Hello,

We sell small radio-controlled helicopters and their spares online, and we need a micro servo to move the swashplate. Each rotor head uses three. With spares, we expect to take 30,000 a year.

The servo drops into a frame opening of 23.5 x 12.5 mm and hangs from tabs with two 2 mm holes, 27.6 mm apart on the opening's centre line. There is 19 mm of room below the frame's top face and 15 mm above it, horn and screw included. The shaft must stand on the same centre line; where along it is up to you. Our link ball needs a 1.5 mm hole in the horn, 9 mm from the shaft. Our other horns must fit too, so please use the common 20-tooth, 3.9 mm spline with an M2 thread. Ready to fit, it may weigh 15 g.

At 6 V we want 0.16 N m at stall, 742 degrees a second unloaded, 60 degrees of travel each way, and 0.5 kg held steadily at the link ball. Free play there should stay under 0.3 mm. The flight controller gives 4.8 to 6 V and up to 3.6 W, sends the usual 1 to 2 ms pulse, and has a three-pin socket of 1.25 mm pitch. The lead should reach 150 mm.

Most returns are stripped gears, leads pulled out in the parcel, and servos forced past their end. So it must take full stall torque against the end of its travel, a 10 N pull on the lead, and a 1 m drop in a padded bag. It flies outdoors at 0 to 45 °C, in dust and cut grass but not rain, and should last 50 flying hours. Our returns bench must be able to change gears with hand tools and no soldering.

We assume that, like most makers of small drives, you have machining, gear cutting, grinding, stamping, die casting, plastics and metal moulding, heat treatment, plating and electronics assembly, in house or close by.

Regards

# The design

The speed and torque settle the drive before anything else. 742 degrees a second is 124 rpm. A coreless motor of 8 x 12 mm runs at 30,000 rpm on 6 V and stalls at 1 mN m, so I need about 243:1. With four gear stages at 90% each, some 65% gets through: 1 mN m x 243 x 0.65 = 0.158 N m. Its 10 ohm winding draws 0.6 A at stall, which is the 3.6 W allowed.

At the link ball, stall means 0.158 / 0.009 = 17.5 N. The steady 0.5 kg is 4.9 N, or 44 mN m, 28% of stall. That takes about 0.17 A and heats the winding with only 0.3 W.

## Getting 243:1 into a 23 x 12 mm case

The opening leaves me a case of 23 x 12 mm. Three stages would need about 6.2:1 each, so 56 teeth against 9. Even at module 0.2 such a wheel is 11.4 mm across and leaves 0.3 mm for each side wall. Four stages it is: 9:46 and 12:48 at module 0.2, then 9:31 twice at module 0.3.

Four stages in a row, each on its own axis, would spread the centres over 5.5 + 3 x 6 = 23.5 mm, longer than the case. So I fold the train onto two axes. The first and third gears turn on a fixed 1 mm pin. The second turns on the output gear's own stem, under the output wheel. This works because 60 teeth at module 0.2 and 40 at module 0.3 both give 6.0 mm centres. The motor stands upright, 5.5 mm beyond the pin. Lying flat it would need a right-angle gear pair.

Pinions are shifted out by 0.4 module and wheels in by the same, which keeps the centres and makes the wheels smaller. The largest is then 9.84 mm across. With the output 5.7 mm from the middle, that wheel still ends 0.88 mm inside the case's end face.

Stripped gears are the main return, so I choose materials mesh by mesh. The last mesh carries 0.158 / 0.00465 = 34 N on a face 2 mm wide. With a form factor of 0.4, tooth bending is 34 / (2 x 0.3 x 0.4) = 142 MPa, about twice what acetal bears. Flank pressure is √(18 N/mm x 113,000 MPa x 2.8 per mm / π), about 1,350 MPa. That calls for hardened steel: 42CrMo4 at 50 HRC for the second and third pinions and 40 HRC for the output gear. The third wheel is the same steel, left as the bar is sold, near 30 HRC. The second wheel is brass on its steel pinion. The first sees 1 N per tooth and turns at 5,900 rpm, so it is acetal, for quiet, on a bronze pinion.

Each of the first three wheels is pressed on the turned-down stubs of its pinion's teeth, which hold like a knurl. Brass and bronze gears come from drawn toothed stock and the steel pinions are hobbed. The output gear has a wheel, spline, lug, collar and stem in one piece, so it is metal injection moulded, and only journal, stem and tail are ground.

## One shaft that drives, carries and measures

At stall the last mesh pushes the output sideways with 36 N, and the rod adds 17.5 N above the roof. With the rod level with the horn's tip boss, the top support sees up to 36 x 4.2 / 7.2 + 17.5 x 11 / 7.2 = 48 N. A plain moulded bore would wear there and show as play, so I use a 4 x 7 x 2 mm ball bearing. Below, the 1.39 mm stem runs in a bronze bush. A pull on the horn goes through a collar into the bearing. A push goes through the second pinion and the bush into the case.

The potentiometer sits on the stem's tail. Driving it through an extra gear pair would put that pair's backlash into the reading. The flatted tail is 1.23 mm in a 1.2 mm hole, so no motion is lost.

A lug on the output gear meets two ribs in the cover 80 degrees either side of neutral, 20 beyond the commanded travel. At stall the contact is 0.158 / 0.0042 = 38 N on 0.74 mm², or 51 MPa, which glass-filled nylon bears.

## Four case pieces, one of them metal

Heat decides the middle of the case. If one stall follows another, up to 3.6 W must leave through about 220 mm² of motor can. Across a 1.65 mm nylon wall that costs 3.6 x 0.00165 / (0.3 x 0.00022) = 90 K. Across 0.05 mm of adhesive into aluminium it costs about 4 K. So the middle is 6063 aluminium, and at 30,000 a year it has its own extrusion, sawn and milled at the ends.

An extrusion can't form blind seats. A separate moulded deck above it therefore holds the motor's nose, pin, bush and potentiometer. Deck, top cover, bottom cover and horn are PA6-GF30, which also saves mass. In deck and cover, one mould half forms both the output's seat and the pin's socket, within a 0.09 mm zone. The 0.045 mm error takes up 2 x 0.045 x tan 20° = 0.033 mm of the 0.04 mm tooth play, so this error alone doesn't make the teeth bind.

Stepped lips at the three seams hold back dust, though the top one is broken for 4 mm at the output end, where a wheel needs the room. Four 1.2 x 19 mm screws run from below through the other three case pieces into the top cover, with their heads in corner notches.

The control board lies flat at the bottom, and motor and potentiometer are soldered straight into it. A 0.2 mm film keeps it off the metal and foam presses it up. Three 0.9 mm wires leave at the output end through a rubber relief whose flange sits behind the wall. No wire crosses a moving joint.

## Building it, and opening it again

It goes together roof down, so each gear finds its shaft in place: bearing and pin into the cover, then output, third, second and first gears, then the deck with its bush. The potentiometer is pressed on the tail and bonded. The middle case follows, then the keyed motor, which fits one way only. Board, bottom cover and screws close it. Horn, label and a tie round the lead come last.

For a gear change, horn and screws come off and the cover lifts away. The wheels overlap, so the output gear must come out first, which pulls its tail from the potentiometer.

## Where it stands against the order

The model that follows has neither the stall limit described below nor the cap on the motor that the buyer may choose under supply. Both, the buyer's answers and the open tests hold up its release.

- **Frame:** met for the case and tabs, with 0.25 mm of clearance per side, 2 mm holes at 27.6 mm and the shaft on the centre line. The relief stands 3.6 mm proud, so the servo goes in tilted, lead end first, and the rubber bends; with a thick frame that is to be tested.
- **Room:** met, 16.8 mm below the frame's top face and 13.5 mm above it to the horn screw's head.
- **Horn and spline:** met, a 1.5 mm hole at 9 mm; 20 teeth, 3.9 mm, M2.
- **Mass:** I estimate 11.5 g. A sum by pieces comes nearer 13 g. Both are under 15 g; to be weighed.
- **Stall torque and speed:** missed narrowly on paper. 0.158 N m is just over 1% under the 0.16 asked and rests on assumed gear losses; 742 degrees a second leaves nothing for gear drag. Another ratio mends one and worsens the other, so it takes a motor that gives more of both from the same power, or the buyer's word that slightly less will do.
- **Travel:** met, 60 degrees each way.
- **Steady 0.5 kg:** 44 mN m against the 53 I rate it for, a third of stall; the temperature is to be tested.
- **Free play:** tooth and bore play add up to about 1.2 degrees, or 0.19 mm at the ball. With every centre at its limit it nears 0.28 mm. To be tested.
- **Pulse and plug:** the plug is met, with three ways at 1.25 mm pitch. The controller times the pulse, but that it reads 1 to 2 ms rightly isn't shown; to be tested.
- **Supply:** missed on paper by 0.06 W. The motor alone takes 3.6 W at stall on 6 V, and the board's 10 mA adds 0.06 W. At 0 °C the copper resists about 8% less, which makes it about 4 W in all. The buyer has to choose: 3.66 W at stall and 4 W in the cold, or a motor capped at 3.54 W, which could cut stall torque to 0.158 x 3.54 / 3.6 = 0.155 N m.
- **Lead:** met, about 190 mm outside the case.
- **Stall against the stop:** the stop itself bears it, at 51 MPa. The grip of the pressed wheels at stall is to be tested, and so is running into the stop at full speed, which hits harder. Held at stall, the case's 2,300 mm² at 12 W/m²K would run 3.6 / (12 x 0.0023) = 130 K above the air and burn fingers, so the controller is to cut a motor that has stalled for one second to a third of its torque. In that second the winding, 0.3 g of copper, warms by up to 3.6 / (0.3 x 0.39) = 31 K. After it, 0.2 A makes 0.4 W, and the case settles some 0.4 / (12 x 0.0023) = 14 K above the air. Whether the winding bears one stall after another, and whether the case stays cool enough to touch, is to be tested, and a jammed link then gets only 53 mN m.
- **10 N on the lead:** to be tested. The flange holds the rubber, but only the rubber's squeeze and the solder hold the wires. If they slip, they need a crimped band behind the flange.
- **1 m drop:** to be tested.
- **Heat, dust and 50 hours:** to be tested. There is no gasket, the bearing is open, and 0.15 mm of gap surrounds the shaft. I also watch the softer third wheel, at about 1,000 MPa at stall, the carbon track, and the stem's root, which I put near 280 MPa.
- **Gear change:** missed for the motor pinion, which is pressed on the shaft of a bonded and soldered motor. The four gears after it change without soldering, but each change pulls and re-presses the potentiometer's joint, which may wear it loose; to be tested. For the motor pinion I put a lower half on the spares list, deck to bottom cover with the motor fitted, which takes over the other gears but costs far more than a pinion. The buyer has yet to be asked whether that will do; if not, the motor must plug in and be held without glue.

design.py (build123d, millimetres) builds the pieces and their assembly, and ends with product, the parts list, where each made piece names the folder of its shop programs. Its other words: bodies: what moves as one, the first standing still; joins: how the copies of a body hold; joints: a tree, each at 0 in the pose drawn; couples: gears, screws, belts and cables; cables: drawn only; order: each copy with the way it comes from, and how far; show: about six seconds of the product at work; in_place: wound, tied or threaded where it sits; yearly: how many are made in a year; spec: the ratings, loads, sizes and flows of such a product; drives: what moves each axis; tools: tool points with their payload; tolerances: datums, sizes and fits that matter, by piece. Part 1 of 2:

FILE: design.py
"""Micro digital cyclic servo: coreless motor, four spur stages (243:1) and a potentiometer in a four-piece case."""

import math

from build123d import *


# Case, from the floor up
CASE_L, CASE_W, CORNER_R = 23, 12, 1
BOTTOM_H, MIDDLE_H, DECK_H, COVER_H = 3.3, 9.2, 4.3, 7.7
MIDDLE_Z = BOTTOM_H
DECK_Z = MIDDLE_Z + MIDDLE_H
COVER_Z = DECK_Z + DECK_H
ROOF_Z = COVER_Z + COVER_H
WALL, FLOOR, DRAFT, INSIDE_R = 0.9, 1, 0.5, 0.3
LIP_W, LIP_H, LIP_PLAY, LEAD_IN = 0.5, 0.6, 0.05, 0.15  # a stepped lip at each seam
COVER_LIP_PLAY = 0.02  # with the gear pin as a dowel, it lines up the output's bearing and bush
SEAM_BREAK = 0.1

# Case screws: thread-forming, from below into the top cover
SCREW_X, SCREW_Y = 10, 4.5
SCREW_D, SCREW_L, SCREW_HEAD_D, SCREW_HEAD_H = 1.2, 19, 2.3, 1
SCREW_CLEAR_D, SCREW_PILOT_D, SCREW_PILOT_H, POST_R = 1.4, 1, 4, 1.25
NOTCH_R, NOTCH_H, NOTCH_POST_R = 1.25, 1.1, 2.05
SCREWS = [(i * SCREW_X, j * SCREW_Y) for i, j in ((-1, -1), (-1, 1), (1, 1), (1, -1))]

# Gear train: (module, teeth) of each pinion and its wheel
MOTOR_PINION, FIRST_WHEEL = (0.2, 9), (0.2, 46)
FINE_PINION, FINE_WHEEL = (0.2, 12), (0.2, 48)
COARSE_PINION, COARSE_WHEEL = (0.3, 9), (0.3, 31)  # the last two stages, in steel
PRESSURE_ANGLE, SHIFT, BACKLASH = 20, 0.4, 0.02  # pinions are shifted out, wheels in
TOPPING = 0.03  # off the coarse pinions' tips, to leave a land
MOTOR_PINION_SINK = 0.02  # of its tips and roots, to leave a land and room for the first wheel
ACETAL_BACKLASH = 0.05  # the first wheel grows on its pinion and with heat
FIRST_RATIO = FIRST_WHEEL[1] / MOTOR_PINION[1]
FINE_RATIO = FINE_WHEEL[1] / FINE_PINION[1]
COARSE_RATIO = COARSE_WHEEL[1] / COARSE_PINION[1]
RATIO = FIRST_RATIO * FINE_RATIO * COARSE_RATIO**2
SECOND_RATIO = COARSE_RATIO - 1 / COARSE_RATIO  # to the third gear, counted on the output's stem that the second gear runs on

# The three axes
OUTPUT_X = 5.7
PIN_X = OUTPUT_X - COARSE_WHEEL[0] * (COARSE_PINION[1] + COARSE_WHEEL[1]) / 2
MOTOR_X = PIN_X - FIRST_WHEEL[0] * (MOTOR_PINION[1] + FIRST_WHEEL[1]) / 2
POSE, TRAVEL, STOP = 7, 60, 80  # degrees from neutral: as it stands, under control, at the stops

# Levels of the gear stack: each gear rests on the one below, and the end play is at the top
DECK_FLOOR_Z, DECK_FLOOR_T, THRUST_H, THRUST_D = 14.7, 0.8, 0.15, 2.6
FIRST_FACE, SECOND_FACE, THIRD_FACE, LAST_FACE = 0.8, 0.8, 1.3, 2
GEAR_GAP, END_PLAY, OUTPUT_END_PLAY = 0.25, 0.15, 0.1
TRAY_Z = DECK_FLOOR_Z + DECK_FLOOR_T
FIRST_Z = TRAY_Z + THRUST_H
SECOND_Z = FIRST_Z + FIRST_FACE + GEAR_GAP
THIRD_Z = SECOND_Z + SECOND_FACE + GEAR_GAP
OUTPUT_Z = THIRD_Z + THIRD_FACE + GEAR_GAP
FIRST_L = THIRD_Z - FIRST_Z
SECOND_L = OUTPUT_Z - SECOND_Z
THIRD_L = OUTPUT_Z + LAST_FACE + END_PLAY - THIRD_Z
SOCKET_Z = THIRD_Z + THIRD_L + END_PLAY

# Gear bodies
EDGE, BORE_LEAD = 0.1, 0.08
RUN_PLAY, FINE_PLAY = 0.03, 0.01  # on the diameter: of the three free gears, and of the output in its bearings
METAL_PRESS, ACETAL_PRESS = 0.03, 0.08  # a pinion's seat in its wheel
LIGHT_D, LIGHT_R, LIGHT_COUNT = 1.5, 2.9, 6
GATE_POCKET_D, GATE_POCKET_H, GATE_POCKET_DRAFT = 1.6, 0.3, 30  # under the first wheel
MOTOR_PINION_Z, MOTOR_PINION_L, MOTOR_PINION_PRESS = 15.5, 1.5, 0.01
COLLAR_D, LUG_H, LUG_ANGLE = 4.8, 0.8, 90 - STOP
WEB_R, WEB_DEPTH = (1.7, 3.3), 1.2
STOP_RIB_W, STOP_RIB_R = 1.2, 3.6

# The output gear's stem carries the second gear and runs in a bush in the deck; its flatted tail turns the potentiometer
STEM_D, STEM_ROOT_R, STEM_Z = 1.4, 0.15, 15.2
TAIL_D, TAIL_FLAT, TAIL_FLAT_L, TAIL_Z, TAIL_PRESS = 1.2, 0.15, 2.2, 11.4, 0.03
BUSH_D, BUSH_H, BUSH_NOSE_D, BUSH_RELIEF_D, BUSH_PRESS = 3, 1.6, 2.2, 1.7, 0.03
BUSH_KNURL, BUSH_KNURL_L = 0.1, DECK_FLOOR_T  # depth and length of a straight knurl, which bites into the deck's floor
BUSH_BORE = STEM_D + FINE_PLAY
SECOND_BORE = STEM_D - FINE_PLAY + RUN_PLAY
BUSH_Z = TRAY_Z - BUSH_H
BUSH_BOSS_D, DECK_RIB_W = 4.6, 0.8

# Gear pin (1 h6 x 10) and ball bearing (open MR74, 4 x 7 x 2)
PIN_D, PIN_L, PIN_Z, PIN_PRESS, PIN_BOSS_D = 1, 10, 13.55, 0.01, 2.8
SEAT_PLAY = 0.02  # of the gear pin and the motor's bush in the deck
SEAT_POSITION = 0.09  # zone of the gear pin's sockets about the output's axis
BEARING_BORE, BEARING_D, BEARING_H, BEARING_Z = 4, 7, 2, 22.3
INNER_RING_D, OUTER_RING_BORE = 4.8, 6.2
CRUSH, CRUSH_RIB_R, CRUSH_RIBS = 0.05, 0.3, 12  # the seat stands clear of the bearing by as much as its ribs are crushed

# Output spline: the 20-tooth, 3.9 mm spline of micro servos, with an M2 thread
SPLINE_TEETH, SPLINE_D, SPLINE_ROOT_D, SPLINE_L = 20, 3.9, 3.5, 2.5
TAP_DRILL_D, TAP_DEPTH, TAP_DRILL_DEPTH = 1.6, 4.8, 5.6

# Horn screw: M2 button head
HORN_SCREW_D, HORN_SCREW_L, HORN_SCREW_PITCH, HORN_SCREW_HEAD_D, HORN_SCREW_HEAD_H, HORN_SCREW_KEY = 2, 5, 0.4, 3.8, 1.3, 1.3

# Top cover
SHOULDER_H, SHOULDER_R, SHOULDER_FALL_X, SHOULDER_FALL = 6.7, 0.5, -3.5, 1.2
ROOF_X, ROOF_W, ROOF_R, ROOF_LEAN = (-10.9, 10.4), 10, 0.6, 8
ROOF_FALL_X, ROOF_FALL, BLEND = -6.3, 1.25, 0.2
RING_D, RING_H, RING_BORE = 8.2, 0.7, 4.3
TAB_SPAN, TAB_H, TAB_R, TAB_COVE, TAB_BLEND = 31.2, 3, 2.2, 0.4, 0.25
MOUNT_PITCH, MOUNT_D = 27.6, 2
POCKET_X, POCKET_Y, POCKET_L, POCKET_W, POCKET_R, POCKET_DEPTH = 13.45, 3.55, 2.9, 3.5, (0.8, 1.5), 2
POCKET_BLEND = 0.5
POCKET_DRAFT = 6  # leaves a wall that fills
LABEL_X, LABEL_L, LABEL_W, LABEL_R, LABEL_T, LABEL_RECESS = -3, 5.6, 8.5, 0.5, 0.2, 0.15
VAULT_W, GEAR_ROOM = 8.4, 0.15

# Horn
HORN_Z, HUB_D, HUB_H, HUB_RECESS_D, HUB_RECESS_H = 25.4, 6.4, 4.3, 4.4, 0.7
REACH, ARM_Z, ARM_T, TIP_D, TIP_H, TIP_HOLE_D = 9, 0.7, 2.1, 4.1, 3.3, 1.5
ARM_ROOT_W, ARM_TIP_W = 6.1, 3.8
SHAFT_TOP_Z = HORN_Z + SPLINE_L

# Motor: coreless, 8 x 12
MOTOR_D, MOTOR_L, MOTOR_BUSH_D, MOTOR_BUSH_H, MOTOR_SHAFT_D = 8, 12, 3, 0.6, 0.8
MOTOR_CAN_T, MOTOR_END_T, MAGNET_D, COIL_D, COIL_T = 0.45, 1.4, 5.6, 6.8, 0.45
TERMINAL_D, TERMINAL_Y, SHAFT_FLOAT = 0.6, 2.5, 0.05
MOTOR_KEY_X, MOTOR_KEY_W, MOTOR_KEY_H = 4.7, 3.7, 1.2  # on the plastic end cap
MOTOR_END_Z = DECK_FLOOR_Z - MOTOR_L
VOLTS, MOTOR_OHMS, MOTOR_RPM, MOTOR_STALL_NM, EFFICIENCY = 6, 10, 30000, 0.001, 0.65

# Potentiometer, with a hollow shaft
POT_D, POT_NOSE_W, POT_H, POT_PLAY, POT_Z = 7, 6, 2.4, 0.05, DECK_Z + LIP_H
POT_HUB_D, WIPER_D, WIPER_T, POT_FLOAT = 2.4, 5, 0.6, 0.1
POT_WALL, POT_WALL_H, POT_WALL_X = 0.8, 1.3, -2.2
LEG_D, LEG_W, LEG_X, LEG_PITCH = 0.45, 1, -3, 2.2

# Middle case
SLEEVE_WALL, MOTOR_BORE_D, CRADLE_X, THROAT_W, SLEEVE_R = 1, 8.1, 3.4, 3.6, 0.4
KEYWAY_W, KEYWAY_H = 3.8, 1.6

# Board: foam presses it on to the insulating pad under the motor, and on to the shoulders of the potentiometer's legs
BOARD_L, BOARD_W, BOARD_T, BOARD_CUT = 19, 9.5, 0.8, 2.9
LEAD_PAD_X, LEAD_PAD_PITCH, PIN_PROUD = 8, 1.1, 0.5
PAD_X, PAD_TONGUE_W, PAD_T, PAD_R = (-4.9, -1.1), 3.2, 0.2, 0.5
FOAM_X, FOAM_L, FOAM_W, FOAM_T = -0.1, 4, 8, 1.2
BOARD_Z = MOTOR_END_Z - PAD_T - BOARD_T

# Lead, strain relief, tie and plug
WIRE_D = 0.9  # 28 AWG
LEAD_Z = BOARD_Z + BOARD_T + WIRE_D / 2
RELIEF_L, RELIEF_ROOT, RELIEF_TIP, RELIEF_R = 3.6, (4.8, 3), (4, 2.4), 0.3
RELIEF_NECK, RELIEF_FLANGE_T, RELIEF_SQUEEZE = (4, 2.4), 0.8, 0.3
HANK_AT, HANK_ANGLE, HANK_REACH, HANK_R = (52, 17.1, 4.3), 28, 8.2, 2.9
TIE_D, TIE_R, TIE_TURNS, TIE_PITCH, TIE_TAIL = 1.3, 3.65, 3, 1.4, 3.6
PLUG_AT, PLUG_ANGLE = (84.4, 43.2, 0), 6
PLUG_L, PLUG_W, PLUG_H, PLUG_FLANGE, PLUG_PITCH = 5.5, 4.6, 2.8, (0.7, 5.4), 1.25
CONTACT_L, CONTACT_W, CONTACT_H, LANCE_X, LANCE_L = 4.6, 0.85, 1.4, 3.7, 0.7

ON_Z = (Align.CENTER, Align.CENTER, Align.MIN)
UNDER_Z = (Align.CENTER, Align.CENTER, Align.MAX)


def polar(r, angle):
    return r * math.cos(angle), r * math.sin(angle)


def pitch_radius(gear):
    module, teeth = gear
    return module * teeth / 2


def tip_radius(gear, shift):
    return pitch_radius(gear) + gear[0] * (1 + shift)


def gear_outline(gear, shift, backlash=BACKLASH, sink=0):
    """Involute teeth, one of them centred on +x. sink lowers tips and roots along the same flanks."""
    module, teeth = gear
    pressure = math.radians(PRESSURE_ANGLE)
    base, tip = pitch_radius(gear) * math.cos(pressure), tip_radius(gear, shift) - sink
    root = tip - 2.25 * module
    involute = lambda a: math.tan(a) - a
    at_pitch = (math.pi / 2 + 2 * shift * math.tan(pressure) - backlash / module) / teeth
    half = lambda r: at_pitch + involute(pressure) - involute(math.acos(min(base / r, 1)))
    radii = (root, (root + tip) / 2, tip)
    with BuildSketch() as outline:
        with BuildLine():
            for k in range(teeth):
                mid, next_mid = (2 * math.pi * n / teeth for n in (k, k + 1))
                rising, falling = ([polar(r, mid + side * half(r)) for r in radii] for side in (-1, 1))
                ThreePointArc(*rising)
                Line(rising[-1], falling[-1])
                ThreePointArc(*reversed(falling))
                Line(falling[0], polar(root, next_mid - half(root)))
        make_face()
    return outline.sketch


def wheel_outline(gear, backlash=BACKLASH):
    """A wheel's teeth, with a gap centred on -x."""
    teeth = gear[1]
    return gear_outline(gear, -SHIFT, backlash).rotate(Axis.Z, 0 if teeth % 2 else 180 / teeth)


def spline_outline():
    """Serration with a land on each crest and in each root."""
    corners = ((SPLINE_ROOT_D, -0.4), (SPLINE_D, -0.1), (SPLINE_D, 0.1), (SPLINE_ROOT_D, 0.4))
    with BuildSketch() as outline:
        Polygon(*[polar(d / 2, 2 * math.pi * (k + part) / SPLINE_TEETH) for k in range(SPLINE_TEETH) for d, part in corners], align=None)
    return outline.sketch


def case_outline(inset=0):
    with BuildSketch() as outline:
        RectangleRounded(CASE_L - 2 * inset, CASE_W - 2 * inset, CORNER_R - inset)
    return outline.sketch


def corner_posts(radius):
    """Four squares that reach in from the case's corners and end in a round about each screw."""
    size = 2 * (CASE_L / 2 - SCREW_X + radius)
    with BuildSketch() as posts:
        with GridLocations(CASE_L, CASE_W, 2, 2):
            RectangleRounded(size, size, radius)
    return posts.sketch


def room_outline(wall=WALL, post=POST_R):
    """The room inside the walls, less the screw posts."""
    with BuildSketch() as room:
        Rectangle(CASE_L - 2 * wall, CASE_W - 2 * wall)
        add(corner_posts(post), mode=Mode.SUBTRACT)
    return room.sketch


def fall_outline(top, from_x, fall):
    """Side view of all above a level that falls toward the motor end."""
    with BuildSketch(Plane.XZ) as outline:
        Polygon((-CASE_L / 2, top - fall), (from_x, top), (from_x, COVER_H + 1), (-CASE_L / 2, COVER_H + 1), align=None)
    return outline.sketch


def pot_outline(play=0):
    """Round, with a square nose over the legs, so that it fits its pocket one way only."""
    with BuildSketch() as outline:
        Circle(POT_D / 2 + play)
        Rectangle(POT_D / 2 + play, POT_NOSE_W + 2 * play, align=(Align.MAX, Align.CENTER))
    return outline.sketch


def flatted_outline():
    """The potentiometer's hole for the stem's tail."""
    with BuildSketch() as outline:
        Circle(TAIL_D / 2)
        with Locations((TAIL_D - TAIL_FLAT, 0)):
            Rectangle(TAIL_D, 2 * TAIL_D, mode=Mode.SUBTRACT)
    return outline.sketch


def level(part, z):
    """The edges of a part that lie flat at a height."""
    return part.edges().filter_by(lambda e: abs(e.bounding_box().min.Z - z) < 1e-4 and e.bounding_box().size.Z < 1e-4)


def rim(part, z, x=0, y=0, d=None):
    """The circular edges at a height about a point; with d, only those of that diameter."""
    circles = level(part, z).filter_by(GeomType.CIRCLE)
    return [e for e in circles if (e.arc_center - Vector(x, y, z)).length < 1e-3 and (d is None or abs(2 * e.radius - d) < 0.02)]


def rounded_room(floor, top, post=POST_R):
    """A room with its inside corners rounded for the melt."""
    with BuildPart() as room:
        extrude(Plane.XY.offset(floor) * room_outline(post=post), top - floor)
        fillet([e for e in room.edges().filter_by(Axis.Z) if abs(e.center().X) > SCREW_X + EDGE or abs(e.center().Y) > SCREW_Y + EDGE], INSIDE_R + EDGE)
        fillet(level(room, floor), INSIDE_R)
    return room.part


def make_top_cover():
    """Origin in the middle of the seam, level with the underside of the tabs."""
    ceiling, socket = BEARING_Z - COVER_Z, SOCKET_Z - COVER_Z
    with BuildPart() as cover:
        # Walls, up to a shoulder that falls toward the motor end
        extrude(case_outline(), SHOULDER_H, taper=DRAFT)
        extrude(fall_outline(SHOULDER_H, SHOULDER_FALL_X, SHOULDER_FALL), CASE_W, both=True, mode=Mode.SUBTRACT)
        fillet([e for e in cover.edges() if e.bounding_box().min.Z > TAB_H and abs(e.center().X - SHOULDER_FALL_X) > BLEND], SHOULDER_R)
        # Raised roof with its slope
        with BuildPart() as roof:
            foot = SHOULDER_H - SHOULDER_FALL - SHOULDER_R
            lean = (COVER_H - foot) * math.tan(math.radians(ROOF_LEAN))
            with BuildSketch(Plane.XY.offset(foot)):
                with Locations((sum(ROOF_X) / 2, 0)):
                    RectangleRounded(ROOF_X[1] - ROOF_X[0] + 2 * lean, ROOF_W + 2 * lean, ROOF_R + lean)
            extrude(amount=COVER_H - foot, taper=ROOF_LEAN)
            extrude(fall_outline(COVER_H, ROOF_FALL_X, ROOF_FALL), CASE_W, both=True, mode=Mode.SUBTRACT)
            fillet([e for e in roof.edges() if e.bounding_box().min.Z > foot + BLEND and abs(e.center().X - ROOF_FALL_X) > BLEND], BLEND)
        # Ring round the output, and the label's recess
        with Locations((OUTPUT_X, 0, COVER_H)):
            Cylinder(RING_D / 2, RING_H, align=ON_Z)
        fillet(rim(cover, COVER_H + RING_H, OUTPUT_X), BLEND)
        with BuildSketch(Plane.XY.offset(COVER_H)):
            with Locations((LABEL_X, 0)):
                RectangleRounded(LABEL_L + BLEND, LABEL_W + BLEND, LABEL_R + BLEND / 2)
        extrude(amount=-LABEL_RECESS, mode=Mode.SUBTRACT)
        # Tabs, each with a mounting hole between two pockets
        with BuildPart() as tabs:
            with BuildSketch():
                RectangleRounded(TAB_SPAN, CASE_W, TAB_R)
            extrude(amount=TAB_H, taper=DRAFT)
            fillet(level(tabs, TAB_H), TAB_BLEND)
        with BuildSketch(Plane.XZ):
            with Locations((0, TAB_H)):
                Rectangle(CASE_L + 2 * (TAB_COVE - EDGE), TAB_COVE, align=(Align.CENTER, Align.MIN))
            with Locations((0, TAB_H + TAB_COVE)), GridLocations(CASE_L + 2 * (TAB_COVE - EDGE / 2), 0, 2, 1):
                Circle(TAB_COVE, mode=Mode.SUBTRACT)
        extrude(amount=CASE_W / 2 - CORNER_R - EDGE, both=True)
        with BuildSketch(Plane.XY.offset(TAB_H)) as pockets:
            with Locations((POCKET_X, POCKET_Y)):
                Rectangle(POCKET_L, POCKET_W)
            *inner, outer = pockets.vertices().sort_by(Axis((0, 0, 0), (1, 1, 0)))
            fillet(outer, POCKET_R[1])
            fillet([v for v in pockets.vertices() if any((Vector(v) - Vector(c)).length < 1e-4 for c in inner)], POCKET_R[0])
            mirror(about=Plane.XZ)
            mirror(about=Plane.YZ)
        extrude(amount=-POCKET_DEPTH, taper=POCKET_DRAFT, mode=Mode.SUBTRACT)
        fillet(level(cover, TAB_H - POCKET_DEPTH), POCKET_BLEND)
        with Locations(Plane.XY.offset(TAB_H)), GridLocations(MOUNT_PITCH, 0, 2, 1):
            CounterSinkHole(MOUNT_D / 2, MOUNT_D / 2 + LEAD_IN, TAB_H, 90)
        # Lip into the deck
        extrude(case_outline(LIP_W), -LIP_H)
        chamfer(level(cover, -LIP_H), LEAD_IN)
        # Gear chamber, and the vault under the roof
        with BuildPart(mode=Mode.SUBTRACT) as chamber:
            extrude(Plane.XY.offset(-LIP_H) * room_outline(), ceiling + LIP_H)
            draft(chamber.faces().filter_by(lambda f: abs(f.normal_at().Z) < 0.1), Plane.XY, DRAFT)
            extrude(fall_outline(ceiling, SHOULDER_FALL_X, SHOULDER_FALL), CASE_W, both=True, mode=Mode.SUBTRACT)
        with BuildPart(mode=Mode.SUBTRACT):
            with BuildSketch(Plane.XY.offset(TAB_H)):
                with Locations((-SCREW_X + POST_R + BLEND, 0)):
                    RectangleRounded(OUTPUT_X + SCREW_X - POST_R, VAULT_W, CORNER_R, align=(Align.MIN, Align.CENTER))
                with Locations((OUTPUT_X, 0)):
                    Circle(BEARING_D / 2 + WALL, mode=Mode.SUBTRACT)
            extrude(amount=COVER_H - FLOOR - TAB_H)
            extrude(fall_outline(COVER_H - FLOOR, ROOF_FALL_X, ROOF_FALL), CASE_W, both=True, mode=Mode.SUBTRACT)
        # Room for the two wheels on the output's axis; the lower one breaks the lip
        for wheel, top in ((FINE_WHEEL, THIRD_Z + END_PLAY - COVER_Z), (COARSE_WHEEL, ceiling)):
            with BuildSketch(Plane.XY.offset(top)):
                with Locations((OUTPUT_X, 0)):
                    Circle(tip_radius(wheel, -SHIFT) + GEAR_ROOM)
            extrude(amount=-top - LIP_H, taper=-DRAFT, mode=Mode.SUBTRACT)
        with Locations((SCREW_X + WALL, 0, 0)):
            Box(2 * WALL, 2 * (SCREW_Y - 2 * POST_R), LIP_H, align=UNDER_Z, mode=Mode.SUBTRACT)
        # Socket that the gear pin is pressed into, and the two stop ribs
        with Locations((PIN_X, 0, socket)):
            Cylinder(PIN_BOSS_D / 2, COVER_H - FLOOR - socket, align=ON_Z)
        with Locations(Plane((PIN_X, 0, socket), z_dir=(0, 0, -1))):
            CounterSinkHole((PIN_D - PIN_PRESS) / 2, PIN_D / 2 + LEAD_IN, PIN_Z + PIN_L - SOCKET_Z, 90)
        with BuildSketch(Plane.XY.offset(ceiling)):
            with Locations((OUTPUT_X, STOP_RIB_R)):
                Rectangle(STOP_RIB_W, CASE_W / 2 - LIP_W - STOP_RIB_R, align=(Align.MAX, Align.MIN))
            mirror(about=Plane.XZ)
        extrude(amount=-LUG_H)
        # Bearing seat with crush ribs, its shoulder on the outer ring only
        with BuildSketch(Plane.XY.offset(ceiling)):
            with Locations((OUTPUT_X, 0)):
                Circle(BEARING_D / 2 + CRUSH)
                with PolarLocations(BEARING_D / 2 - CRUSH + CRUSH_RIB_R, CRUSH_RIBS, 180 / CRUSH_RIBS):
                    Circle(CRUSH_RIB_R, mode=Mode.SUBTRACT)
        extrude(amount=BEARING_H, mode=Mode.SUBTRACT)
        with Locations((OUTPUT_X, 0, ceiling)):
            Cone(BEARING_D / 2 + 1.5 * CRUSH, BEARING_D / 2 - 2 * CRUSH, GEAR_GAP, align=ON_Z, mode=Mode.SUBTRACT)
            Cylinder(OUTER_RING_BORE / 2, BEARING_H + EDGE, align=ON_Z, mode=Mode.SUBTRACT)
            Cylinder(RING_BORE / 2, COVER_H, align=ON_Z, mode=Mode.SUBTRACT)
        # Pilot holes for the case screws
        with Locations([(x, y, -LIP_H) for x, y in SCREWS]):
            Cylinder(SCREW_PILOT_D / 2, SCREW_PILOT_H + LIP_H, align=ON_Z, mode=Mode.SUBTRACT)
            Cone(SCREW_D / 2, SCREW_PILOT_D / 2, 2 * LEAD_IN, align=ON_Z, mode=Mode.SUBTRACT)
    return cover.part


def make_gear_deck():
    """Origin in the middle of the seam on the middle case."""
    under, tray, pot_seat = DECK_FLOOR_Z - DECK_Z, TRAY_Z - DECK_Z, POT_Z - DECK_Z
    with BuildPart() as deck:
        extrude(Plane.XY.offset(DECK_H) * case_outline(), -DECK_H, taper=DRAFT)
        chamfer(level(deck, DECK_H), SEAM_BREAK)
        # Rebates for the lips above and below, and the gear tray
        extrude(case_outline(LIP_W - LIP_PLAY), LIP_H, mode=Mode.SUBTRACT)
        extrude(Plane.XY.offset(DECK_H) * case_outline(LIP_W - COVER_LIP_PLAY), -LIP_H, mode=Mode.SUBTRACT)
        add(rounded_room(tray, DECK_H), mode=Mode.SUBTRACT)
        # Room for the motor's head; the boss for the output's bush stands on four ribs, which are the potentiometer's seat
        with BuildSketch():
            add(room_outline())
            with Locations((OUTPUT_X + POT_WALL_X, 0)):
                Rectangle(CASE_L, CASE_W, align=(Align.MIN, Align.CENTER), mode=Mode.SUBTRACT)
            with Locations((OUTPUT_X, 0)):
                add(pot_outline(POT_PLAY + POT_WALL), mode=Mode.SUBTRACT)
                add(pot_outline(POT_PLAY))
                Circle(BUSH_BOSS_D / 2, mode=Mode.SUBTRACT)
                for angle in (0, 90):
                    Rectangle(POT_D + POT_WALL, DECK_RIB_W, angle, mode=Mode.SUBTRACT)
        extrude(amount=under, mode=Mode.SUBTRACT)
        # Wall of the potentiometer's pocket
        with BuildSketch(Plane.XY.offset(pot_seat)):
            with Locations((OUTPUT_X, 0)):
                add(pot_outline(POT_PLAY + POT_WALL))
                add(pot_outline(POT_PLAY), mode=Mode.SUBTRACT)
        extrude(amount=-POT_WALL_H)
        chamfer(deck.faces().sort_by(Axis.Z)[0].inner_wires()[0].edges(), LEAD_IN)
        # Boss with a blind socket for the gear pin, and a thrust face for the first gear
        with BuildSketch():
            with Locations((PIN_X, 0)):
                Circle(THRUST_D / 2)
                Rectangle(OUTPUT_X - POT_D / 2 - POT_WALL - PIN_X, THRUST_D, align=(Align.MIN, Align.CENTER))
        extrude(amount=under)
        with Locations((PIN_X, 0, tray)):
            Cylinder(THRUST_D / 2, THRUST_H, align=ON_Z)
        with Locations((PIN_X, 0, tray + THRUST_H)):
            CounterSinkHole((PIN_D + SEAT_PLAY) / 2, PIN_D / 2 + LEAD_IN, FIRST_Z - PIN_Z + END_PLAY, 90)
        # Seat for the output's bush, whose floor takes a push on the horn
        with Locations((OUTPUT_X, 0, tray)):
            CounterSinkHole((BUSH_D - BUSH_PRESS) / 2, BUSH_D / 2 + LEAD_IN, BUSH_H, 90)
            Hole(BUSH_RELIEF_D / 2)
        # Seat for the motor's bush, and screw holes
        with Locations(Plane((MOTOR_X, 0, under), z_dir=(0, 0, -1))):
            CounterSinkHole((MOTOR_BUSH_D + SEAT_PLAY) / 2, MOTOR_BUSH_D / 2 + LEAD_IN, WALL, 90)
        with Locations(SCREWS):
            Cylinder(SCREW_CLEAR_D / 2, DECK_H, align=ON_Z, mode=Mode.SUBTRACT)
    return deck.part


def middle_void(bore_d=MOTOR_BORE_D):
    """The one hollow of the extrusion: the motor's cradle, open to the room for potentiometer and board."""
    with BuildSketch() as void:
        add(room_outline(SLEEVE_WALL, SCREW_CLEAR_D / 2 + 0.8))
        with Locations((MOTOR_X + CRADLE_X, 0)):
            Rectangle(CASE_L, CASE_W, align=(Align.MAX, Align.CENTER), mode=Mode.SUBTRACT)
        with Locations((MOTOR_X, 0)):
            Circle(MOTOR_BORE_D / 2 + SLEEVE_WALL, mode=Mode.SUBTRACT)
        fillet([v for v in void.vertices() if v.X < 0 or abs(v.Y) > SCREW_Y + EDGE or v.X > SCREW_X + EDGE], SLEEVE_R)
        with Locations((MOTOR_X, 0)):
            Circle(bore_d / 2)
            Rectangle(MOTOR_D, THROAT_W, align=(Align.MIN, Align.CENTER))
    return void.sketch


def make_middle_case():
    """Origin in the middle of the seam on the bottom cover."""
    with BuildPart() as middle:
        extrude(case_outline(), MIDDLE_H)
        # Lips at both ends
        extrude(Plane.XY.offset(-LIP_H) * case_outline(LIP_W), MIDDLE_H + 2 * LIP_H)
        chamfer(level(middle, -LIP_H) + level(middle, MIDDLE_H + LIP_H), EDGE)
        extrude(middle_void(), 2 * MIDDLE_H, both=True, mode=Mode.SUBTRACT)
        with Locations(SCREWS):
            Hole(SCREW_CLEAR_D / 2)
        # Keyway that clocks the motor
        with Locations((MOTOR_X, 0, -LIP_H)):
            Box(MOTOR_D, KEYWAY_W, KEYWAY_H, align=(Align.MIN, Align.CENTER, Align.MIN), mode=Mode.SUBTRACT)
        # Upper half of the strain relief's notch
        with Locations((CASE_L / 2, 0, LEAD_Z - MIDDLE_Z)):
            Box(4 * SLEEVE_WALL, RELIEF_NECK[0] - RELIEF_SQUEEZE, RELIEF_NECK[1] - RELIEF_SQUEEZE, mode=Mode.SUBTRACT)
    return middle.part


def make_bottom_cover():
    """Origin in the middle of the underside."""
    with BuildPart() as cover:
        extrude(Plane.XY.offset(BOTTOM_H) * case_outline(), -BOTTOM_H, taper=DRAFT)
        fillet(level(cover, 0), BLEND)
        # Corner notches for the screw heads
        extrude(corner_posts(NOTCH_R), NOTCH_H, mode=Mode.SUBTRACT)
        # Rebate for the middle case's lip, the room for the board, and screw holes
        extrude(Plane.XY.offset(BOTTOM_H) * case_outline(LIP_W - LIP_PLAY), -LIP_H, mode=Mode.SUBTRACT)
        add(rounded_room(WALL, BOTTOM_H, NOTCH_POST_R), mode=Mode.SUBTRACT)
        with Locations(SCREWS):
            Cylinder(SCREW_CLEAR_D / 2, BOTTOM_H, align=ON_Z, mode=Mode.SUBTRACT)
        # Lower half of the strain relief's notch
        with Locations((CASE_L / 2, 0, LEAD_Z)):
            Box(4 * WALL, RELIEF_NECK[0] - RELIEF_SQUEEZE, RELIEF_NECK[1] - RELIEF_SQUEEZE, mode=Mode.SUBTRACT)
    return cover.part


def make_horn():
    """Origin on the axis at the hub's underside; the arm points to -y."""
    with BuildPart() as horn:
        # Hub and tip boss, drafted from the arm's underside up
        for y, d, height in ((0, HUB_D, HUB_H), (-REACH, TIP_D, TIP_H)):
            with Locations((0, y, ARM_Z)):
                Cylinder(d / 2, ARM_Z, align=UNDER_Z)
                Cone(d / 2, d / 2 - (height - ARM_Z) * math.tan(math.radians(DRAFT)), height - ARM_Z, align=ON_Z)
        fillet(rim(horn, HUB_H) + rim(horn, TIP_H, 0, -REACH) + rim(horn, 0, 0, -REACH), BLEND)
        # Tapered arm between hub and tip boss
        with BuildPart() as arm:
            with BuildSketch(Plane.XY.offset(ARM_Z)):
                Polygon((-ARM_ROOT_W / 2, 0), (-ARM_TIP_W / 2, -REACH), (ARM_TIP_W / 2, -REACH), (ARM_ROOT_W / 2, 0), align=None)
            extrude(amount=ARM_T)
            fillet(level(arm, ARM_Z + ARM_T).filter_by(Axis.X, reverse=True), BLEND)
        with Locations((0, 0, HUB_H)):
            CounterBoreHole(HORN_SCREW_D / 2 + EDGE, HUB_RECESS_D / 2, HUB_RECESS_H)
        with Locations((0, -REACH, TIP_H)):
            CounterSinkHole(TIP_HOLE_D / 2, TIP_HOLE_D / 2 + EDGE, TIP_H, 90)
        # Splined socket with its lead-in; it is size for size, so that fingers push it on and the screw holds it
        extrude(spline_outline(), SPLINE_L, mode=Mode.SUBTRACT)
        Cone(SPLINE_D / 2 + EDGE, SPLINE_ROOT_D / 2 - EDGE, 4 * EDGE, align=ON_Z, mode=Mode.SUBTRACT)
    return horn.part


def make_output_gear(stock=0, tapped=True):
    """Origin on the axis at the wheel's underside."""
    collar, top = BEARING_Z - OUTPUT_END_PLAY - OUTPUT_Z, SHAFT_TOP_Z - OUTPUT_Z
    journal_top, stem_end, tail_end = top - SPLINE_L - EDGE, STEM_Z - OUTPUT_Z, TAIL_Z - OUTPUT_Z
    stem_r, tail_r = (STEM_D - FINE_PLAY) / 2 + stock, (TAIL_D + TAIL_PRESS) / 2 + stock
    with BuildPart() as gear:
        extrude(wheel_outline(COARSE_WHEEL), LAST_FACE)
        # Collar under the bearing, journal and spline; the spline's point leads the journal in
        Cylinder(COLLAR_D / 2, collar, align=ON_Z)
        Cylinder((BEARING_BORE - FINE_PLAY) / 2 + stock, journal_top, align=ON_Z)
        chamfer(rim(gear, journal_top), 0.03)
        with BuildPart():
            extrude(Plane.XY.offset(journal_top) * spline_outline(), top - journal_top)
            with Locations((0, 0, top)):
                Cone(SPLINE_ROOT_D / 2 - EDGE + top, SPLINE_ROOT_D / 2 - EDGE, top, align=UNDER_Z, mode=Mode.INTERSECT)
        # Stop lug
        with BuildSketch(Plane.XY.offset(LAST_FACE)):
            Circle(tip_radius(COARSE_WHEEL, -SHIFT))
            Polygon((0, 0), *(polar(CASE_W, math.radians(a)) for a in (-LUG_ANGLE, LUG_ANGLE)), align=None, mode=Mode.INTERSECT)
        extrude(amount=LUG_H)
        # The wheel is cored out from below, round a hub that stands on the second pinion
        with BuildSketch():
            Circle(WEB_R[1])
            Circle(WEB_R[0], mode=Mode.SUBTRACT)
        extrude(amount=WEB_DEPTH, mode=Mode.SUBTRACT)
        # Stem, and its thinner tail, which leads it through the second gear and the bush and is tight in the potentiometer
        with BuildSketch(Plane.XZ):
            Polygon((0, 0), (0, tail_end), (TAIL_D / 2 - 2 * EDGE, tail_end), (tail_r, tail_end + 3 * EDGE),
                    (tail_r, stem_end - 3 * EDGE), (stem_r, stem_end), (stem_r, 0), align=None)
        revolve(axis=Axis.Z)
        fillet(rim(gear, 0, d=2 * stem_r), STEM_ROOT_R)
        with Locations((TAIL_D - TAIL_FLAT, 0, tail_end)):
            Box(TAIL_D, TAIL_D, TAIL_FLAT_L, align=ON_Z, mode=Mode.SUBTRACT)
        with Locations((0, 0, top)):
            if tapped:
                CounterBoreHole(TAP_DRILL_D / 2, HORN_SCREW_D / 2, TAP_DEPTH, TAP_DRILL_DEPTH)
            else:
                Hole(TAP_DRILL_D / 2 - EDGE, TAP_DRILL_DEPTH)
    return gear.part


def make_output_bush():
    """The output's lower bearing, and the thrust face under the second gear. Only its nose bears on the stem, so that it allows a slight tilt.
    The upper half of its seat has a straight knurl, which is drawn plain."""
    top = SECOND_Z - BUSH_Z
    with BuildPart() as bush:
        Cylinder(BUSH_D / 2, BUSH_H, align=ON_Z)
        Cylinder(BUSH_NOSE_D / 2, top, align=ON_Z)
        chamfer(rim(bush, 0), EDGE)
        with Locations((0, 0, top)):
            CounterSinkHole(BUSH_BORE / 2, BUSH_BORE / 2 + BORE_LEAD, top, 90)
        Cylinder(BUSH_RELIEF_D / 2, BUSH_H, align=ON_Z, mode=Mode.SUBTRACT)
    return bush.part


def seated_pinion(gear, face, length, bore_d, press, topping=0):
    """The teeth are turned down to their pitch circle, and their stubs are pressed into the wheel like a knurl.
    The bore's play leaves room for what the wheel closes it by."""
    seat, tip = pitch_radius(gear) + press / 2, tip_radius(gear, SHIFT) - topping
    with BuildPart() as pinion:
        extrude(gear_outline(gear, SHIFT), length)
        with BuildSketch(Plane.XZ):
            Polygon((0, 0), (seat - BORE_LEAD, 0), (seat, BORE_LEAD), (seat, face), (tip, face), (tip, length), (0, length), align=None)
        revolve(axis=Axis.Z, mode=Mode.INTERSECT)
        with Locations((0, 0, length)):
            CounterSinkHole(bore_d / 2, bore_d / 2 + STEM_ROOT_R, length, 90)
        chamfer(rim(pinion, 0, d=bore_d), BORE_LEAD)
    return pinion.part


def metal_wheel(gear, pinion, face):
    """A wheel with a reamed bore for its pinion, and lightening holes."""
    with BuildPart() as wheel:
        extrude(wheel_outline(gear), face)
        with Locations((0, 0, face)):
            CounterSinkHole(pitch_radius(pinion), pitch_radius(pinion) + BORE_LEAD, face, 90)
            with PolarLocations(LIGHT_R, LIGHT_COUNT):
                Hole(LIGHT_D / 2)
    return wheel.part


def make_first_wheel():
    """The fast wheel, in acetal to run quietly. Its serrated bore is tight on the tips of its pinion's stubs and clear of their flanks."""
    seat = pitch_radius(FINE_PINION)
    with BuildPart() as wheel:
        extrude(wheel_outline(FIRST_WHEEL, ACETAL_BACKLASH), FIRST_FACE)
        with BuildSketch():
            add(gear_outline(FINE_PINION, SHIFT, -BACKLASH))
            Circle(seat, mode=Mode.INTERSECT)
        extrude(amount=FIRST_FACE, mode=Mode.SUBTRACT)
        with Locations((0, 0, FIRST_FACE)):
            Cone(seat / 2, seat + EDGE, seat / 4, align=UNDER_Z, mode=Mode.SUBTRACT)
        # Pocket that keeps the gate's vestige off the deck
        with BuildSketch():
            with Locations((LIGHT_R, 0)):
                Circle(GATE_POCKET_D / 2)
        extrude(amount=GATE_POCKET_H, taper=GATE_POCKET_DRAFT, mode=Mode.SUBTRACT)
    return wheel.part


def make_second_wheel():
    return metal_wheel(FINE_WHEEL, COARSE_PINION, SECOND_FACE)


def make_third_wheel():
    return metal_wheel(COARSE_WHEEL, COARSE_PINION, THIRD_FACE)


def make_first_pinion():
    return seated_pinion(FINE_PINION, FIRST_FACE, FIRST_L, PIN_D + RUN_PLAY, ACETAL_PRESS)


def make_second_pinion():
    """Hardened steel."""
    return seated_pinion(COARSE_PINION, SECOND_FACE, SECOND_L, SECOND_BORE, METAL_PRESS, TOPPING)


def make_third_pinion():
    """Hardened steel."""
    return seated_pinion(COARSE_PINION, THIRD_FACE, THIRD_L, PIN_D + RUN_PLAY, METAL_PRESS, TOPPING)


def make_motor_pinion():
    with BuildPart() as pinion:
        extrude(gear_outline(MOTOR_PINION, SHIFT, sink=MOTOR_PINION_SINK), MOTOR_PINION_L)
        Hole((MOTOR_SHAFT_D - MOTOR_PINION_PRESS) / 2)
        chamfer(rim(pinion, 0, d=MOTOR_SHAFT_D - MOTOR_PINION_PRESS), BORE_LEAD)
    return pinion.part


def make_strain_relief():
    """Origin on the case's end face, in the middle of the lead."""
    with BuildPart() as relief:
        with BuildSketch(Plane.YZ):
            RectangleRounded(*RELIEF_ROOT, RELIEF_R)
        with BuildSketch(Plane.YZ.offset(RELIEF_L)):
            RectangleRounded(*RELIEF_TIP, RELIEF_R)
        loft()
        # Neck in the notch, and a flange behind the wall
        with BuildSketch(Plane.YZ):
            Rectangle(*RELIEF_NECK)
        extrude(amount=-SLEEVE_WALL)
        with BuildSketch(Plane.YZ.offset(-SLEEVE_WALL)):
            RectangleRounded(*RELIEF_ROOT, RELIEF_R)
        extrude(amount=-RELIEF_FLANGE_T)
        with BuildSketch(Plane.YZ):
            SlotOverall(3 * WIRE_D, WIRE_D)
        extrude(amount=2 * RELIEF_L, both=True, mode=Mode.SUBTRACT)
    return relief.part


def board_outline():
    with BuildSketch() as outline:
        Rectangle(BOARD_L, BOARD_W)
        chamfer(outline.vertices(), BOARD_CUT)
    return outline.sketch


# The board's holes: (x, y, drill)
MOTOR_HOLES = [(MOTOR_X, side * TERMINAL_Y, TERMINAL_D + 0.3) for side in (1, -1)]
POT_HOLES = [(OUTPUT_X + LEG_X, k * LEG_PITCH, LEG_D + 0.25) for k in (1, 0, -1)]
LEAD_HOLES = [(LEAD_PAD_X, k * LEAD_PAD_PITCH, 0.5) for k in (1, 0, -1)]


def make_control_board():
    with BuildPart() as board:
        extrude(board_outline(), BOARD_T)
        for x, y, d in MOTOR_HOLES + POT_HOLES + LEAD_HOLES:
            with Locations((x, y)):
                Hole(d / 2)
    return board.part


# A bar under the motor's cradle, and a tongue between the motor's terminals: (x, y) of the corners
PAD_HALF = [(PAD_X[1], BOARD_W / 2), (PAD_X[0], BOARD_W / 2), (PAD_X[0], PAD_TONGUE_W / 2), (-BOARD_L / 2, PAD_TONGUE_W / 2)]
PAD_CORNERS = PAD_HALF + [(x, -y) for x, y in reversed(PAD_HALF)]


def make_insulating_pad():
    """Self-adhesive film on the board, which keeps it off motor and middle case and sets its height."""
    with BuildPart() as pad:
        with BuildSketch() as outline:
            Polygon(*PAD_CORNERS, align=None)
            fillet(outline.vertices(), PAD_R)
        extrude(amount=PAD_T)
    return pad.part


def make_foam_pad():
    """Squeezed by a third under the board, clear of the bridge and the solder joints."""
    with BuildPart() as pad:
        with BuildSketch():
            RectangleRounded(FOAM_L, FOAM_W, CORNER_R)
        extrude(amount=FOAM_T)
    return pad.part


def make_label():
    with BuildPart() as label:
        with BuildSketch():
            RectangleRounded(LABEL_L, LABEL_W, LABEL_R)
        extrude(amount=LABEL_T)
    return label.part


def make_motor():
    """Can, magnet, bushes, and a keyed end cap with pointed terminals."""
    with BuildPart() as motor:
        Cylinder(MOTOR_D / 2, MOTOR_L, align=UNDER_Z)
        Cylinder(MOTOR_BUSH_D / 2, MOTOR_BUSH_H, align=ON_Z)
        chamfer(rim(motor, 0, d=MOTOR_D) + rim(motor, -MOTOR_L), 0.3)
        with BuildPart() as key:
            with Locations((0, 0, -MOTOR_L)):
                Box(MOTOR_KEY_X, MOTOR_KEY_W, MOTOR_KEY_H, align=(Align.MIN, Align.CENTER, Align.MIN))
            chamfer(level(key, MOTOR_KEY_H - MOTOR_L).filter_by(Axis.X), 2 * LEAD_IN)
        with Locations((0, 0, -MOTOR_END_T)):
            Cylinder(MOTOR_D / 2 - MOTOR_CAN_T, MOTOR_L - 2 * MOTOR_END_T, align=UNDER_Z, mode=Mode.SUBTRACT)
            Cylinder(MAGNET_D / 2, MOTOR_L - 3 * MOTOR_END_T, align=UNDER_Z)
        # The bore is open at the rear, where a pin backs the shaft while the pinion is pressed on
        Hole(MOTOR_SHAFT_D / 2 + 0.015)
        with Locations([(0, y, -MOTOR_L) for _, y, _ in MOTOR_HOLES]):
            Cylinder(TERMINAL_D / 2, PAD_T + BOARD_T + PIN_PROUD, align=UNDER_Z)
        chamfer(motor.edges().group_by(Axis.Z)[0], LEAD_IN)
    return motor.part


def make_motor_rotor():
    """Shaft and cup winding."""
    foot = -MOTOR_L + MOTOR_END_T + 0.3
    with BuildPart() as rotor:
        with Locations((0, 0, foot)):
            Cylinder(COIL_D / 2, MOTOR_L - 2 * MOTOR_END_T - 0.6, align=ON_Z)
        with Locations((0, 0, foot + 0.8)):
            Cylinder(COIL_D / 2 - COIL_T, MOTOR_L, align=ON_Z, mode=Mode.SUBTRACT)
        with Locations((0, 0, MOTOR_BUSH_H - MOTOR_L + SHAFT_FLOAT)):
            Cylinder(MOTOR_SHAFT_D / 2, MOTOR_PINION_Z + MOTOR_PINION_L - DECK_FLOOR_Z + MOTOR_L - MOTOR_BUSH_H - SHAFT_FLOAT, align=ON_Z)
        chamfer(rotor.edges().group_by(Axis.Z)[-1], EDGE)
    return rotor.part


def make_potentiometer():
    """Body, and three legs whose shoulders stand on the board."""
    shoulder = BOARD_Z + BOARD_T - POT_Z
    with BuildPart() as pot:
        extrude(pot_outline(), -POT_H)
        chamfer(level(pot, 0), BLEND)
        Hole(POT_HUB_D / 2 + POT_FLOAT)
        with Locations((0, 0, -POT_H / 2)):
            Cylinder(WIPER_D / 2 + POT_FLOAT, WIPER_T + 2 * SHAFT_FLOAT, mode=Mode.SUBTRACT)
        with Locations([(LEG_X, y, shoulder) for _, y, _ in POT_HOLES]):
            Box(LEG_D, LEG_W, -shoulder - POT_H, align=ON_Z)
            Cylinder(LEG_D / 2, BOARD_T + PIN_PROUD, align=UNDER_Z)
        chamfer(pot.edges().group_by(Axis.Z)[0], LEAD_IN)
    return pot.part


def make_potentiometer_shaft():
    """Hollow acetal shaft with the wiper's disc."""
    with BuildPart() as shaft:
        with Locations((0, 0, -POT_H / 2)):
            Cylinder(WIPER_D / 2, WIPER_T)
            Cylinder(POT_HUB_D / 2, POT_H - 2 * POT_FLOAT)
        extrude(flatted_outline(), -POT_H, mode=Mode.SUBTRACT)
        with Locations((0, 0, -POT_FLOAT)):
            Cone(TAIL_D / 2 - 2 * TAIL_FLAT, TAIL_D / 2 + LEAD_IN, 2 * TAIL_FLAT + LEAD_IN, align=UNDER_Z, mode=Mode.SUBTRACT)
    return shaft.part


def make_gear_pin():
    with BuildPart() as pin:
        Cylinder(PIN_D / 2, PIN_L, align=ON_Z)
        chamfer(pin.edges().filter_by(GeomType.CIRCLE), EDGE)
    return pin.part


def bearing_ring(bore, outside, chamfered):
    with BuildPart() as ring:
        Cylinder(outside / 2, BEARING_H, align=ON_Z)
        Hole(bore / 2)
        chamfer(rim(ring, 0, d=chamfered) + rim(ring, BEARING_H, d=chamfered), EDGE)
    return ring.part


def make_bearing_inner_ring():
    return bearing_ring(BEARING_BORE, INNER_RING_D, BEARING_BORE)


def make_bearing_outer_ring():
    # Balls and cage are drawn as part of this ring
    return bearing_ring(INNER_RING_D + EDGE, BEARING_D, BEARING_D)


def screw_section(d, length, head_d, head_h, point):
    """Half section of a screw with a domed head; origin under the head."""
    with BuildSketch(Plane.XZ) as section:
        with BuildLine():
            Polyline((0, head_h), (0, -length), (d / 2 - point, -length), (d / 2, point - length), (d / 2, 0), (head_d / 2, 0), (head_d / 2, 0.4 * head_h))
            TangentArc((0, head_h), (head_d / 2, 0.4 * head_h), tangent=(1, 0))
        make_face()
    return section.sketch


def make_case_screw():
    """Pan head with a cross recess."""
    with BuildPart() as screw:
        revolve(screw_section(SCREW_D, SCREW_L, SCREW_HEAD_D, SCREW_HEAD_H, SCREW_D / 3), Axis.Z)
        with BuildPart(mode=Mode.SUBTRACT):
            with BuildSketch():
                Rectangle(SCREW_HEAD_D, SCREW_D / 4)
                Rectangle(SCREW_D / 4, SCREW_HEAD_D)
            extrude(amount=SCREW_HEAD_H)
            with Locations((0, 0, SCREW_HEAD_H)):
                Cone(SCREW_D / 5, 0.3 * SCREW_HEAD_D, 0.75 * SCREW_HEAD_H, align=UNDER_Z, mode=Mode.INTERSECT)
    return screw.part


def make_horn_screw():
    """Button head with a hexagon socket."""
    with BuildPart() as screw:
        revolve(screw_section(HORN_SCREW_D, HORN_SCREW_L, HORN_SCREW_HEAD_D, HORN_SCREW_HEAD_H, HORN_SCREW_PITCH / 2), Axis.Z)
        with BuildSketch(Plane.XY.offset(HORN_SCREW_HEAD_H)):
            RegularPolygon(HORN_SCREW_KEY / 2, 6, major_radius=False)
        extrude(amount=-0.7 * HORN_SCREW_HEAD_H, mode=Mode.SUBTRACT)
    return screw.part


def make_plug():
    """Three-way crimp housing of 1.25 mm pitch; origin under the middle of its rear face."""
    rear = (Align.MIN, Align.CENTER, Align.MIN)
    with BuildPart() as plug:
        Box(PLUG_L, PLUG_W, PLUG_H, align=rear)
        chamfer(plug.faces().sort_by(Axis.X)[-1].edges(), 0.3)
        Box(*PLUG_FLANGE, PLUG_H, align=rear)
        # Two keying ribs along the sides
        with Locations((0, 0, 0.3)):
            Box(PLUG_L - 0.8, PLUG_W + 0.5, 0.6, align=rear)
        # Rooms for the contacts, pin entries, and windows for the lances
        with GridLocations(0, PLUG_PITCH, 1, 3):
            with Locations((0, 0, (PLUG_H - CONTACT_H) / 2)):
                Box(CONTACT_L + 0.4, CONTACT_W, CONTACT_H, align=rear, mode=Mode.SUBTRACT)
            with Locations((PLUG_L, 0, PLUG_H / 2)):
                Box(2, 0.5, 0.6, mode=Mode.SUBTRACT)
            with Locations((LANCE_X, 0, PLUG_H / 2)):
                Box(LANCE_L, 0.6, PLUG_H, align=ON_Z, mode=Mode.SUBTRACT)
    return plug.part


def make_plug_contact():
    """Crimp socket with a lance."""
    with BuildPart() as contact:
        with Locations((0.4, 0, 0)):
            Box(CONTACT_L, CONTACT_W, CONTACT_H, align=(Align.MIN, Align.CENTER, Align.CENTER))
        with Locations((CONTACT_L, 0, 0)):
            Box(4, 0.4, 0.5, mode=Mode.SUBTRACT)
        with Locations((LANCE_X, 0, CONTACT_H / 2)):
            Box(LANCE_L, 0.5, 0.3, align=ON_Z)
    return contact.part

def make_twist_tie():
    """Three turns about x and a tail; origin in the middle of the hank."""
    steps, half = 12 * TIE_TURNS, TIE_TURNS * TIE_PITCH / 2
    turns = [(-half + 2 * half * k / steps, *polar(TIE_R, 2 * math.pi * k / 12 + 1)) for k in range(steps + 1)]
    with BuildPart() as tie:
        with BuildLine() as line:
            Spline((-half - TIE_TAIL, TIE_R, 0.8), (-half - TIE_TAIL / 2, TIE_R, 1), (-half - 0.5, TIE_R - 0.4, 1.7), *turns)
        with BuildSketch(Plane(line.line @ 0, z_dir=line.line % 0)):
            Circle(TIE_D / 2)
        sweep(path=line.line)
    return tie.part


HANK = Location(HANK_AT, (0, 0, HANK_ANGLE))
PLUG = Location(PLUG_AT, (0, 0, PLUG_ANGLE))


def wire(way):
    """Points and headings of one wire of the lead (1 signal, 0 plus, -1 ground), from its pad to its contact."""
    points = []

    def through(frame, at, heading=0, climb=0, pitch=WIRE_D):
        there = frame * Location(at, (0, 0, heading))
        start = (there * Pos(0, way * pitch, 0)).position
        ahead = (there * Pos(0, way * pitch, 0) * Rot(0, -climb, 0) * Pos(1, 0, 0)).position - start
        points.append(["case", [round(v, 3) for v in start], [round(v, 3) for v in ahead]])

    floor = Location()
    through(floor, (LEAD_PAD_X - 0.4, 0, LEAD_Z), pitch=LEAD_PAD_PITCH)
    through(floor, (CASE_L / 2 - SLEEVE_WALL - RELIEF_FLANGE_T, 0, LEAD_Z))
    through(floor, (CASE_L / 2 + RELIEF_L, 0, LEAD_Z))
    through(floor, (26, 2.1, 1.8), 16, -6)
    through(floor, (38.5, 7.3, 0.9), 22)
    through(HANK, (-6.5, -2.9, -2.9), 5, 8)
    through(HANK, (0, -0.8, -2 * WIRE_D), 12)
    # Two turns of the hank, the outer one first
    for layer in (2, 1):
        radius = HANK_R + (layer - 1) * WIRE_D
        for end in (1, -1):
            for angle in range(0, 181, 45):
                climb = angle if end > 0 else angle + 180
                out, up = polar(radius, math.radians(climb - 90))
                through(HANK, (end * HANK_REACH + out, 0, up), 0, climb)
            if end > 0:
                through(HANK, (0, 0, layer * WIRE_D), 0, 180)
        through(HANK, (0, 0.8 * (layer == 1), (1 - layer) * WIRE_D), 15 * (layer == 1))
    through(HANK, (10.8, 4.2, -0.2), 12, -3)
    through(floor, (74, 36.6, 2), 36, -5)
    through(PLUG, (-4, -1.6, PLUG_H / 2), 30, pitch=1)
    through(PLUG, (0.4, 0, PLUG_H / 2), pitch=PLUG_PITCH)
    return points


# How far each gear stands from neutral
THIRD_TURN = -POSE * COARSE_RATIO
SECOND_TURN = -THIRD_TURN * COARSE_RATIO
FIRST_TURN = -SECOND_TURN * FINE_RATIO
MOTOR_TURN = -FIRST_TURN * FIRST_RATIO


def on_axis(x, z, turn=0):
    return Location((x, 0, z), (0, 0, turn))


if __name__ == "__main__":
    case_screw, contact = make_case_screw(), make_plug_contact()
    assembly = Compound(children=[
        on_axis(0, DECK_Z) * make_gear_deck(),  # Gear deck-1
        on_axis(0, COVER_Z) * make_top_cover(),  # Top cover-1
        on_axis(0, MIDDLE_Z) * make_middle_case(),  # Middle case-1
        on_axis(0, 0) * make_bottom_cover(),  # Bottom cover-1
        *[Location((x, y, NOTCH_H), (180, 0, 0)) * case_screw for x, y in SCREWS],  # Case screw
        on_axis(LABEL_X, ROOF_Z - LABEL_RECESS) * make_label(),  # Label-1
        on_axis(MOTOR_X, DECK_FLOOR_Z) * make_motor(),  # Motor-1
        on_axis(MOTOR_X, DECK_FLOOR_Z) * make_motor_rotor(),  # Motor rotor-1
        on_axis(MOTOR_X, MOTOR_PINION_Z, MOTOR_TURN) * make_motor_pinion(),  # Motor pinion-1
        on_axis(PIN_X, PIN_Z) * make_gear_pin(),  # Gear pin-1
        on_axis(PIN_X, FIRST_Z, FIRST_TURN) * make_first_wheel(),  # First wheel-1
        on_axis(PIN_X, FIRST_Z, FIRST_TURN) * make_first_pinion(),  # First pinion-1
        on_axis(OUTPUT_X, SECOND_Z, SECOND_TURN) * make_second_wheel(),  # Second wheel-1
        on_axis(OUTPUT_X, SECOND_Z, SECOND_TURN) * make_second_pinion(),  # Second pinion-1
        on_axis(PIN_X, THIRD_Z, THIRD_TURN) * make_third_wheel(),  # Third wheel-1
        on_axis(PIN_X, THIRD_Z, THIRD_TURN) * make_third_pinion(),  # Third pinion-1
        on_axis(OUTPUT_X, OUTPUT_Z, POSE) * make_output_gear(),  # Output gear-1
        on_axis(OUTPUT_X, BUSH_Z) * make_output_bush(),  # Output bush-1
        on_axis(OUTPUT_X, BEARING_Z) * make_bearing_inner_ring(),  # Bearing inner ring-1
        on_axis(OUTPUT_X, BEARING_Z) * make_bearing_outer_ring(),  # Bearing outer ring-1
        on_axis(OUTPUT_X, HORN_Z, POSE) * make_horn(),  # Horn-1
        on_axis(OUTPUT_X, HORN_Z + HUB_H - HUB_RECESS_H, POSE) * make_horn_screw(),  # Horn screw-1
        on_axis(OUTPUT_X, POT_Z) * make_potentiometer(),  # Potentiometer-1
        on_axis(OUTPUT_X, POT_Z, POSE) * make_potentiometer_shaft(),  # Potentiometer shaft-1
        on_axis(0, BOARD_Z) * make_control_board(),  # Control board-1
        on_axis(0, BOARD_Z + BOARD_T) * make_insulating_pad(),  # Insulating pad-1
        on_axis(FOAM_X, WALL) * make_foam_pad(),  # Foam pad-1
        on_axis(CASE_L / 2, LEAD_Z) * make_strain_relief(),  # Strain relief-1
        HANK * make_twist_tie(),  # Twist tie-1
        PLUG * make_plug(),  # Plug-1
        *[PLUG * Pos(0, way * PLUG_PITCH, PLUG_H / 2) * contact for way in (1, 0, -1)],  # Plug contact
    ])

UP, DOWN = [0, 0, 1], [0, 0, -1]
BLACK = "#232425 plastic"
MOTOR = "coreless DC motor 8 x 12 mm, 6 V, 10 ohm, 30000 rpm, 1 mNm at stall, keyed plastic end cap with solder pins, open to the shaft's end"
POTENTIOMETER = "servo potentiometer 5 kohm, 7 mm, 220 degrees, hollow shaft with a flatted 1.2 mm hole"
BEARING = "ball bearing MR74, open, 4 x 7 x 2"
CRIMP_PLUG = "crimp plug, 3 ways, 1.25 mm pitch, 1 A"
STALL_NM = round(MOTOR_STALL_NM * RATIO * EFFICIENCY, 2)
HORN_HOLE = [OUTPUT_X + REACH * math.sin(math.radians(POSE)), -REACH * math.cos(math.radians(POSE)), HORN_Z + TIP_H]

product = {
    "name": "Micro digital cyclic servo",
    "yearly": 30000,
    "pieces": {
        "Top cover": {"folder": "top_cover", "material": "PA6-GF30", "finish": BLACK},
        "Gear deck": {"folder": "gear_deck", "material": "PA6-GF30", "finish": BLACK},
        "Middle case": {"folder": "middle_case", "material": "aluminium 6063-T6", "finish": "polished aluminium"},
        "Bottom cover": {"folder": "bottom_cover", "material": "PA6-GF30", "finish": BLACK},
        "Horn": {"folder": "horn", "material": "PA6-GF30", "finish": BLACK},
        "Label": {"folder": "label", "material": "PET", "finish": "grey plastic"},
        "Strain relief": {"folder": "strain_relief", "material": "rubber", "finish": "black rubber"},
        "Insulating pad": {"folder": "insulating_pad", "material": "PET", "finish": "white plastic"},
        "Foam pad": {"folder": "foam_pad", "material": "foam", "finish": "grey rubber"},
        "Motor pinion": {"folder": "motor_pinion", "material": "brass C360", "finish": "brass"},
        "First wheel": {"folder": "first_wheel", "material": "acetal (POM)", "finish": "white plastic"},
        "First pinion": {"folder": "first_pinion", "material": "phosphor bronze", "finish": "bronze"},
        "Second wheel": {"folder": "second_wheel", "material": "brass C360", "finish": "brass"},
        "Second pinion": {"folder": "second_pinion", "material": "alloy steel 42CrMo4", "finish": "steel"},
        "Third wheel": {"folder": "third_wheel", "material": "alloy steel 42CrMo4", "finish": "steel"},
        "Third pinion": {"folder": "third_pinion", "material": "alloy steel 42CrMo4", "finish": "steel"},
        "Output gear": {"folder": "output_gear", "material": "alloy steel 42CrMo4", "finish": "steel"},
        "Output bush": {"folder": "output_bush", "material": "phosphor bronze", "finish": "bronze"},
        "Control board": {"folder": "control_board", "material": "FR4", "finish": "green plastic"},
        "Motor": {"bought": MOTOR, "material": "steel", "finish": "steel", "grams": 2.4},
        "Motor rotor": {"bought": MOTOR, "material": "copper", "finish": "copper", "grams": 0.3},
        "Potentiometer": {"bought": POTENTIOMETER, "material": "plastic", "finish": "green plastic", "grams": 0.3},
        "Potentiometer shaft": {"bought": POTENTIOMETER, "material": "acetal (POM)", "finish": "white plastic", "grams": 0.03},
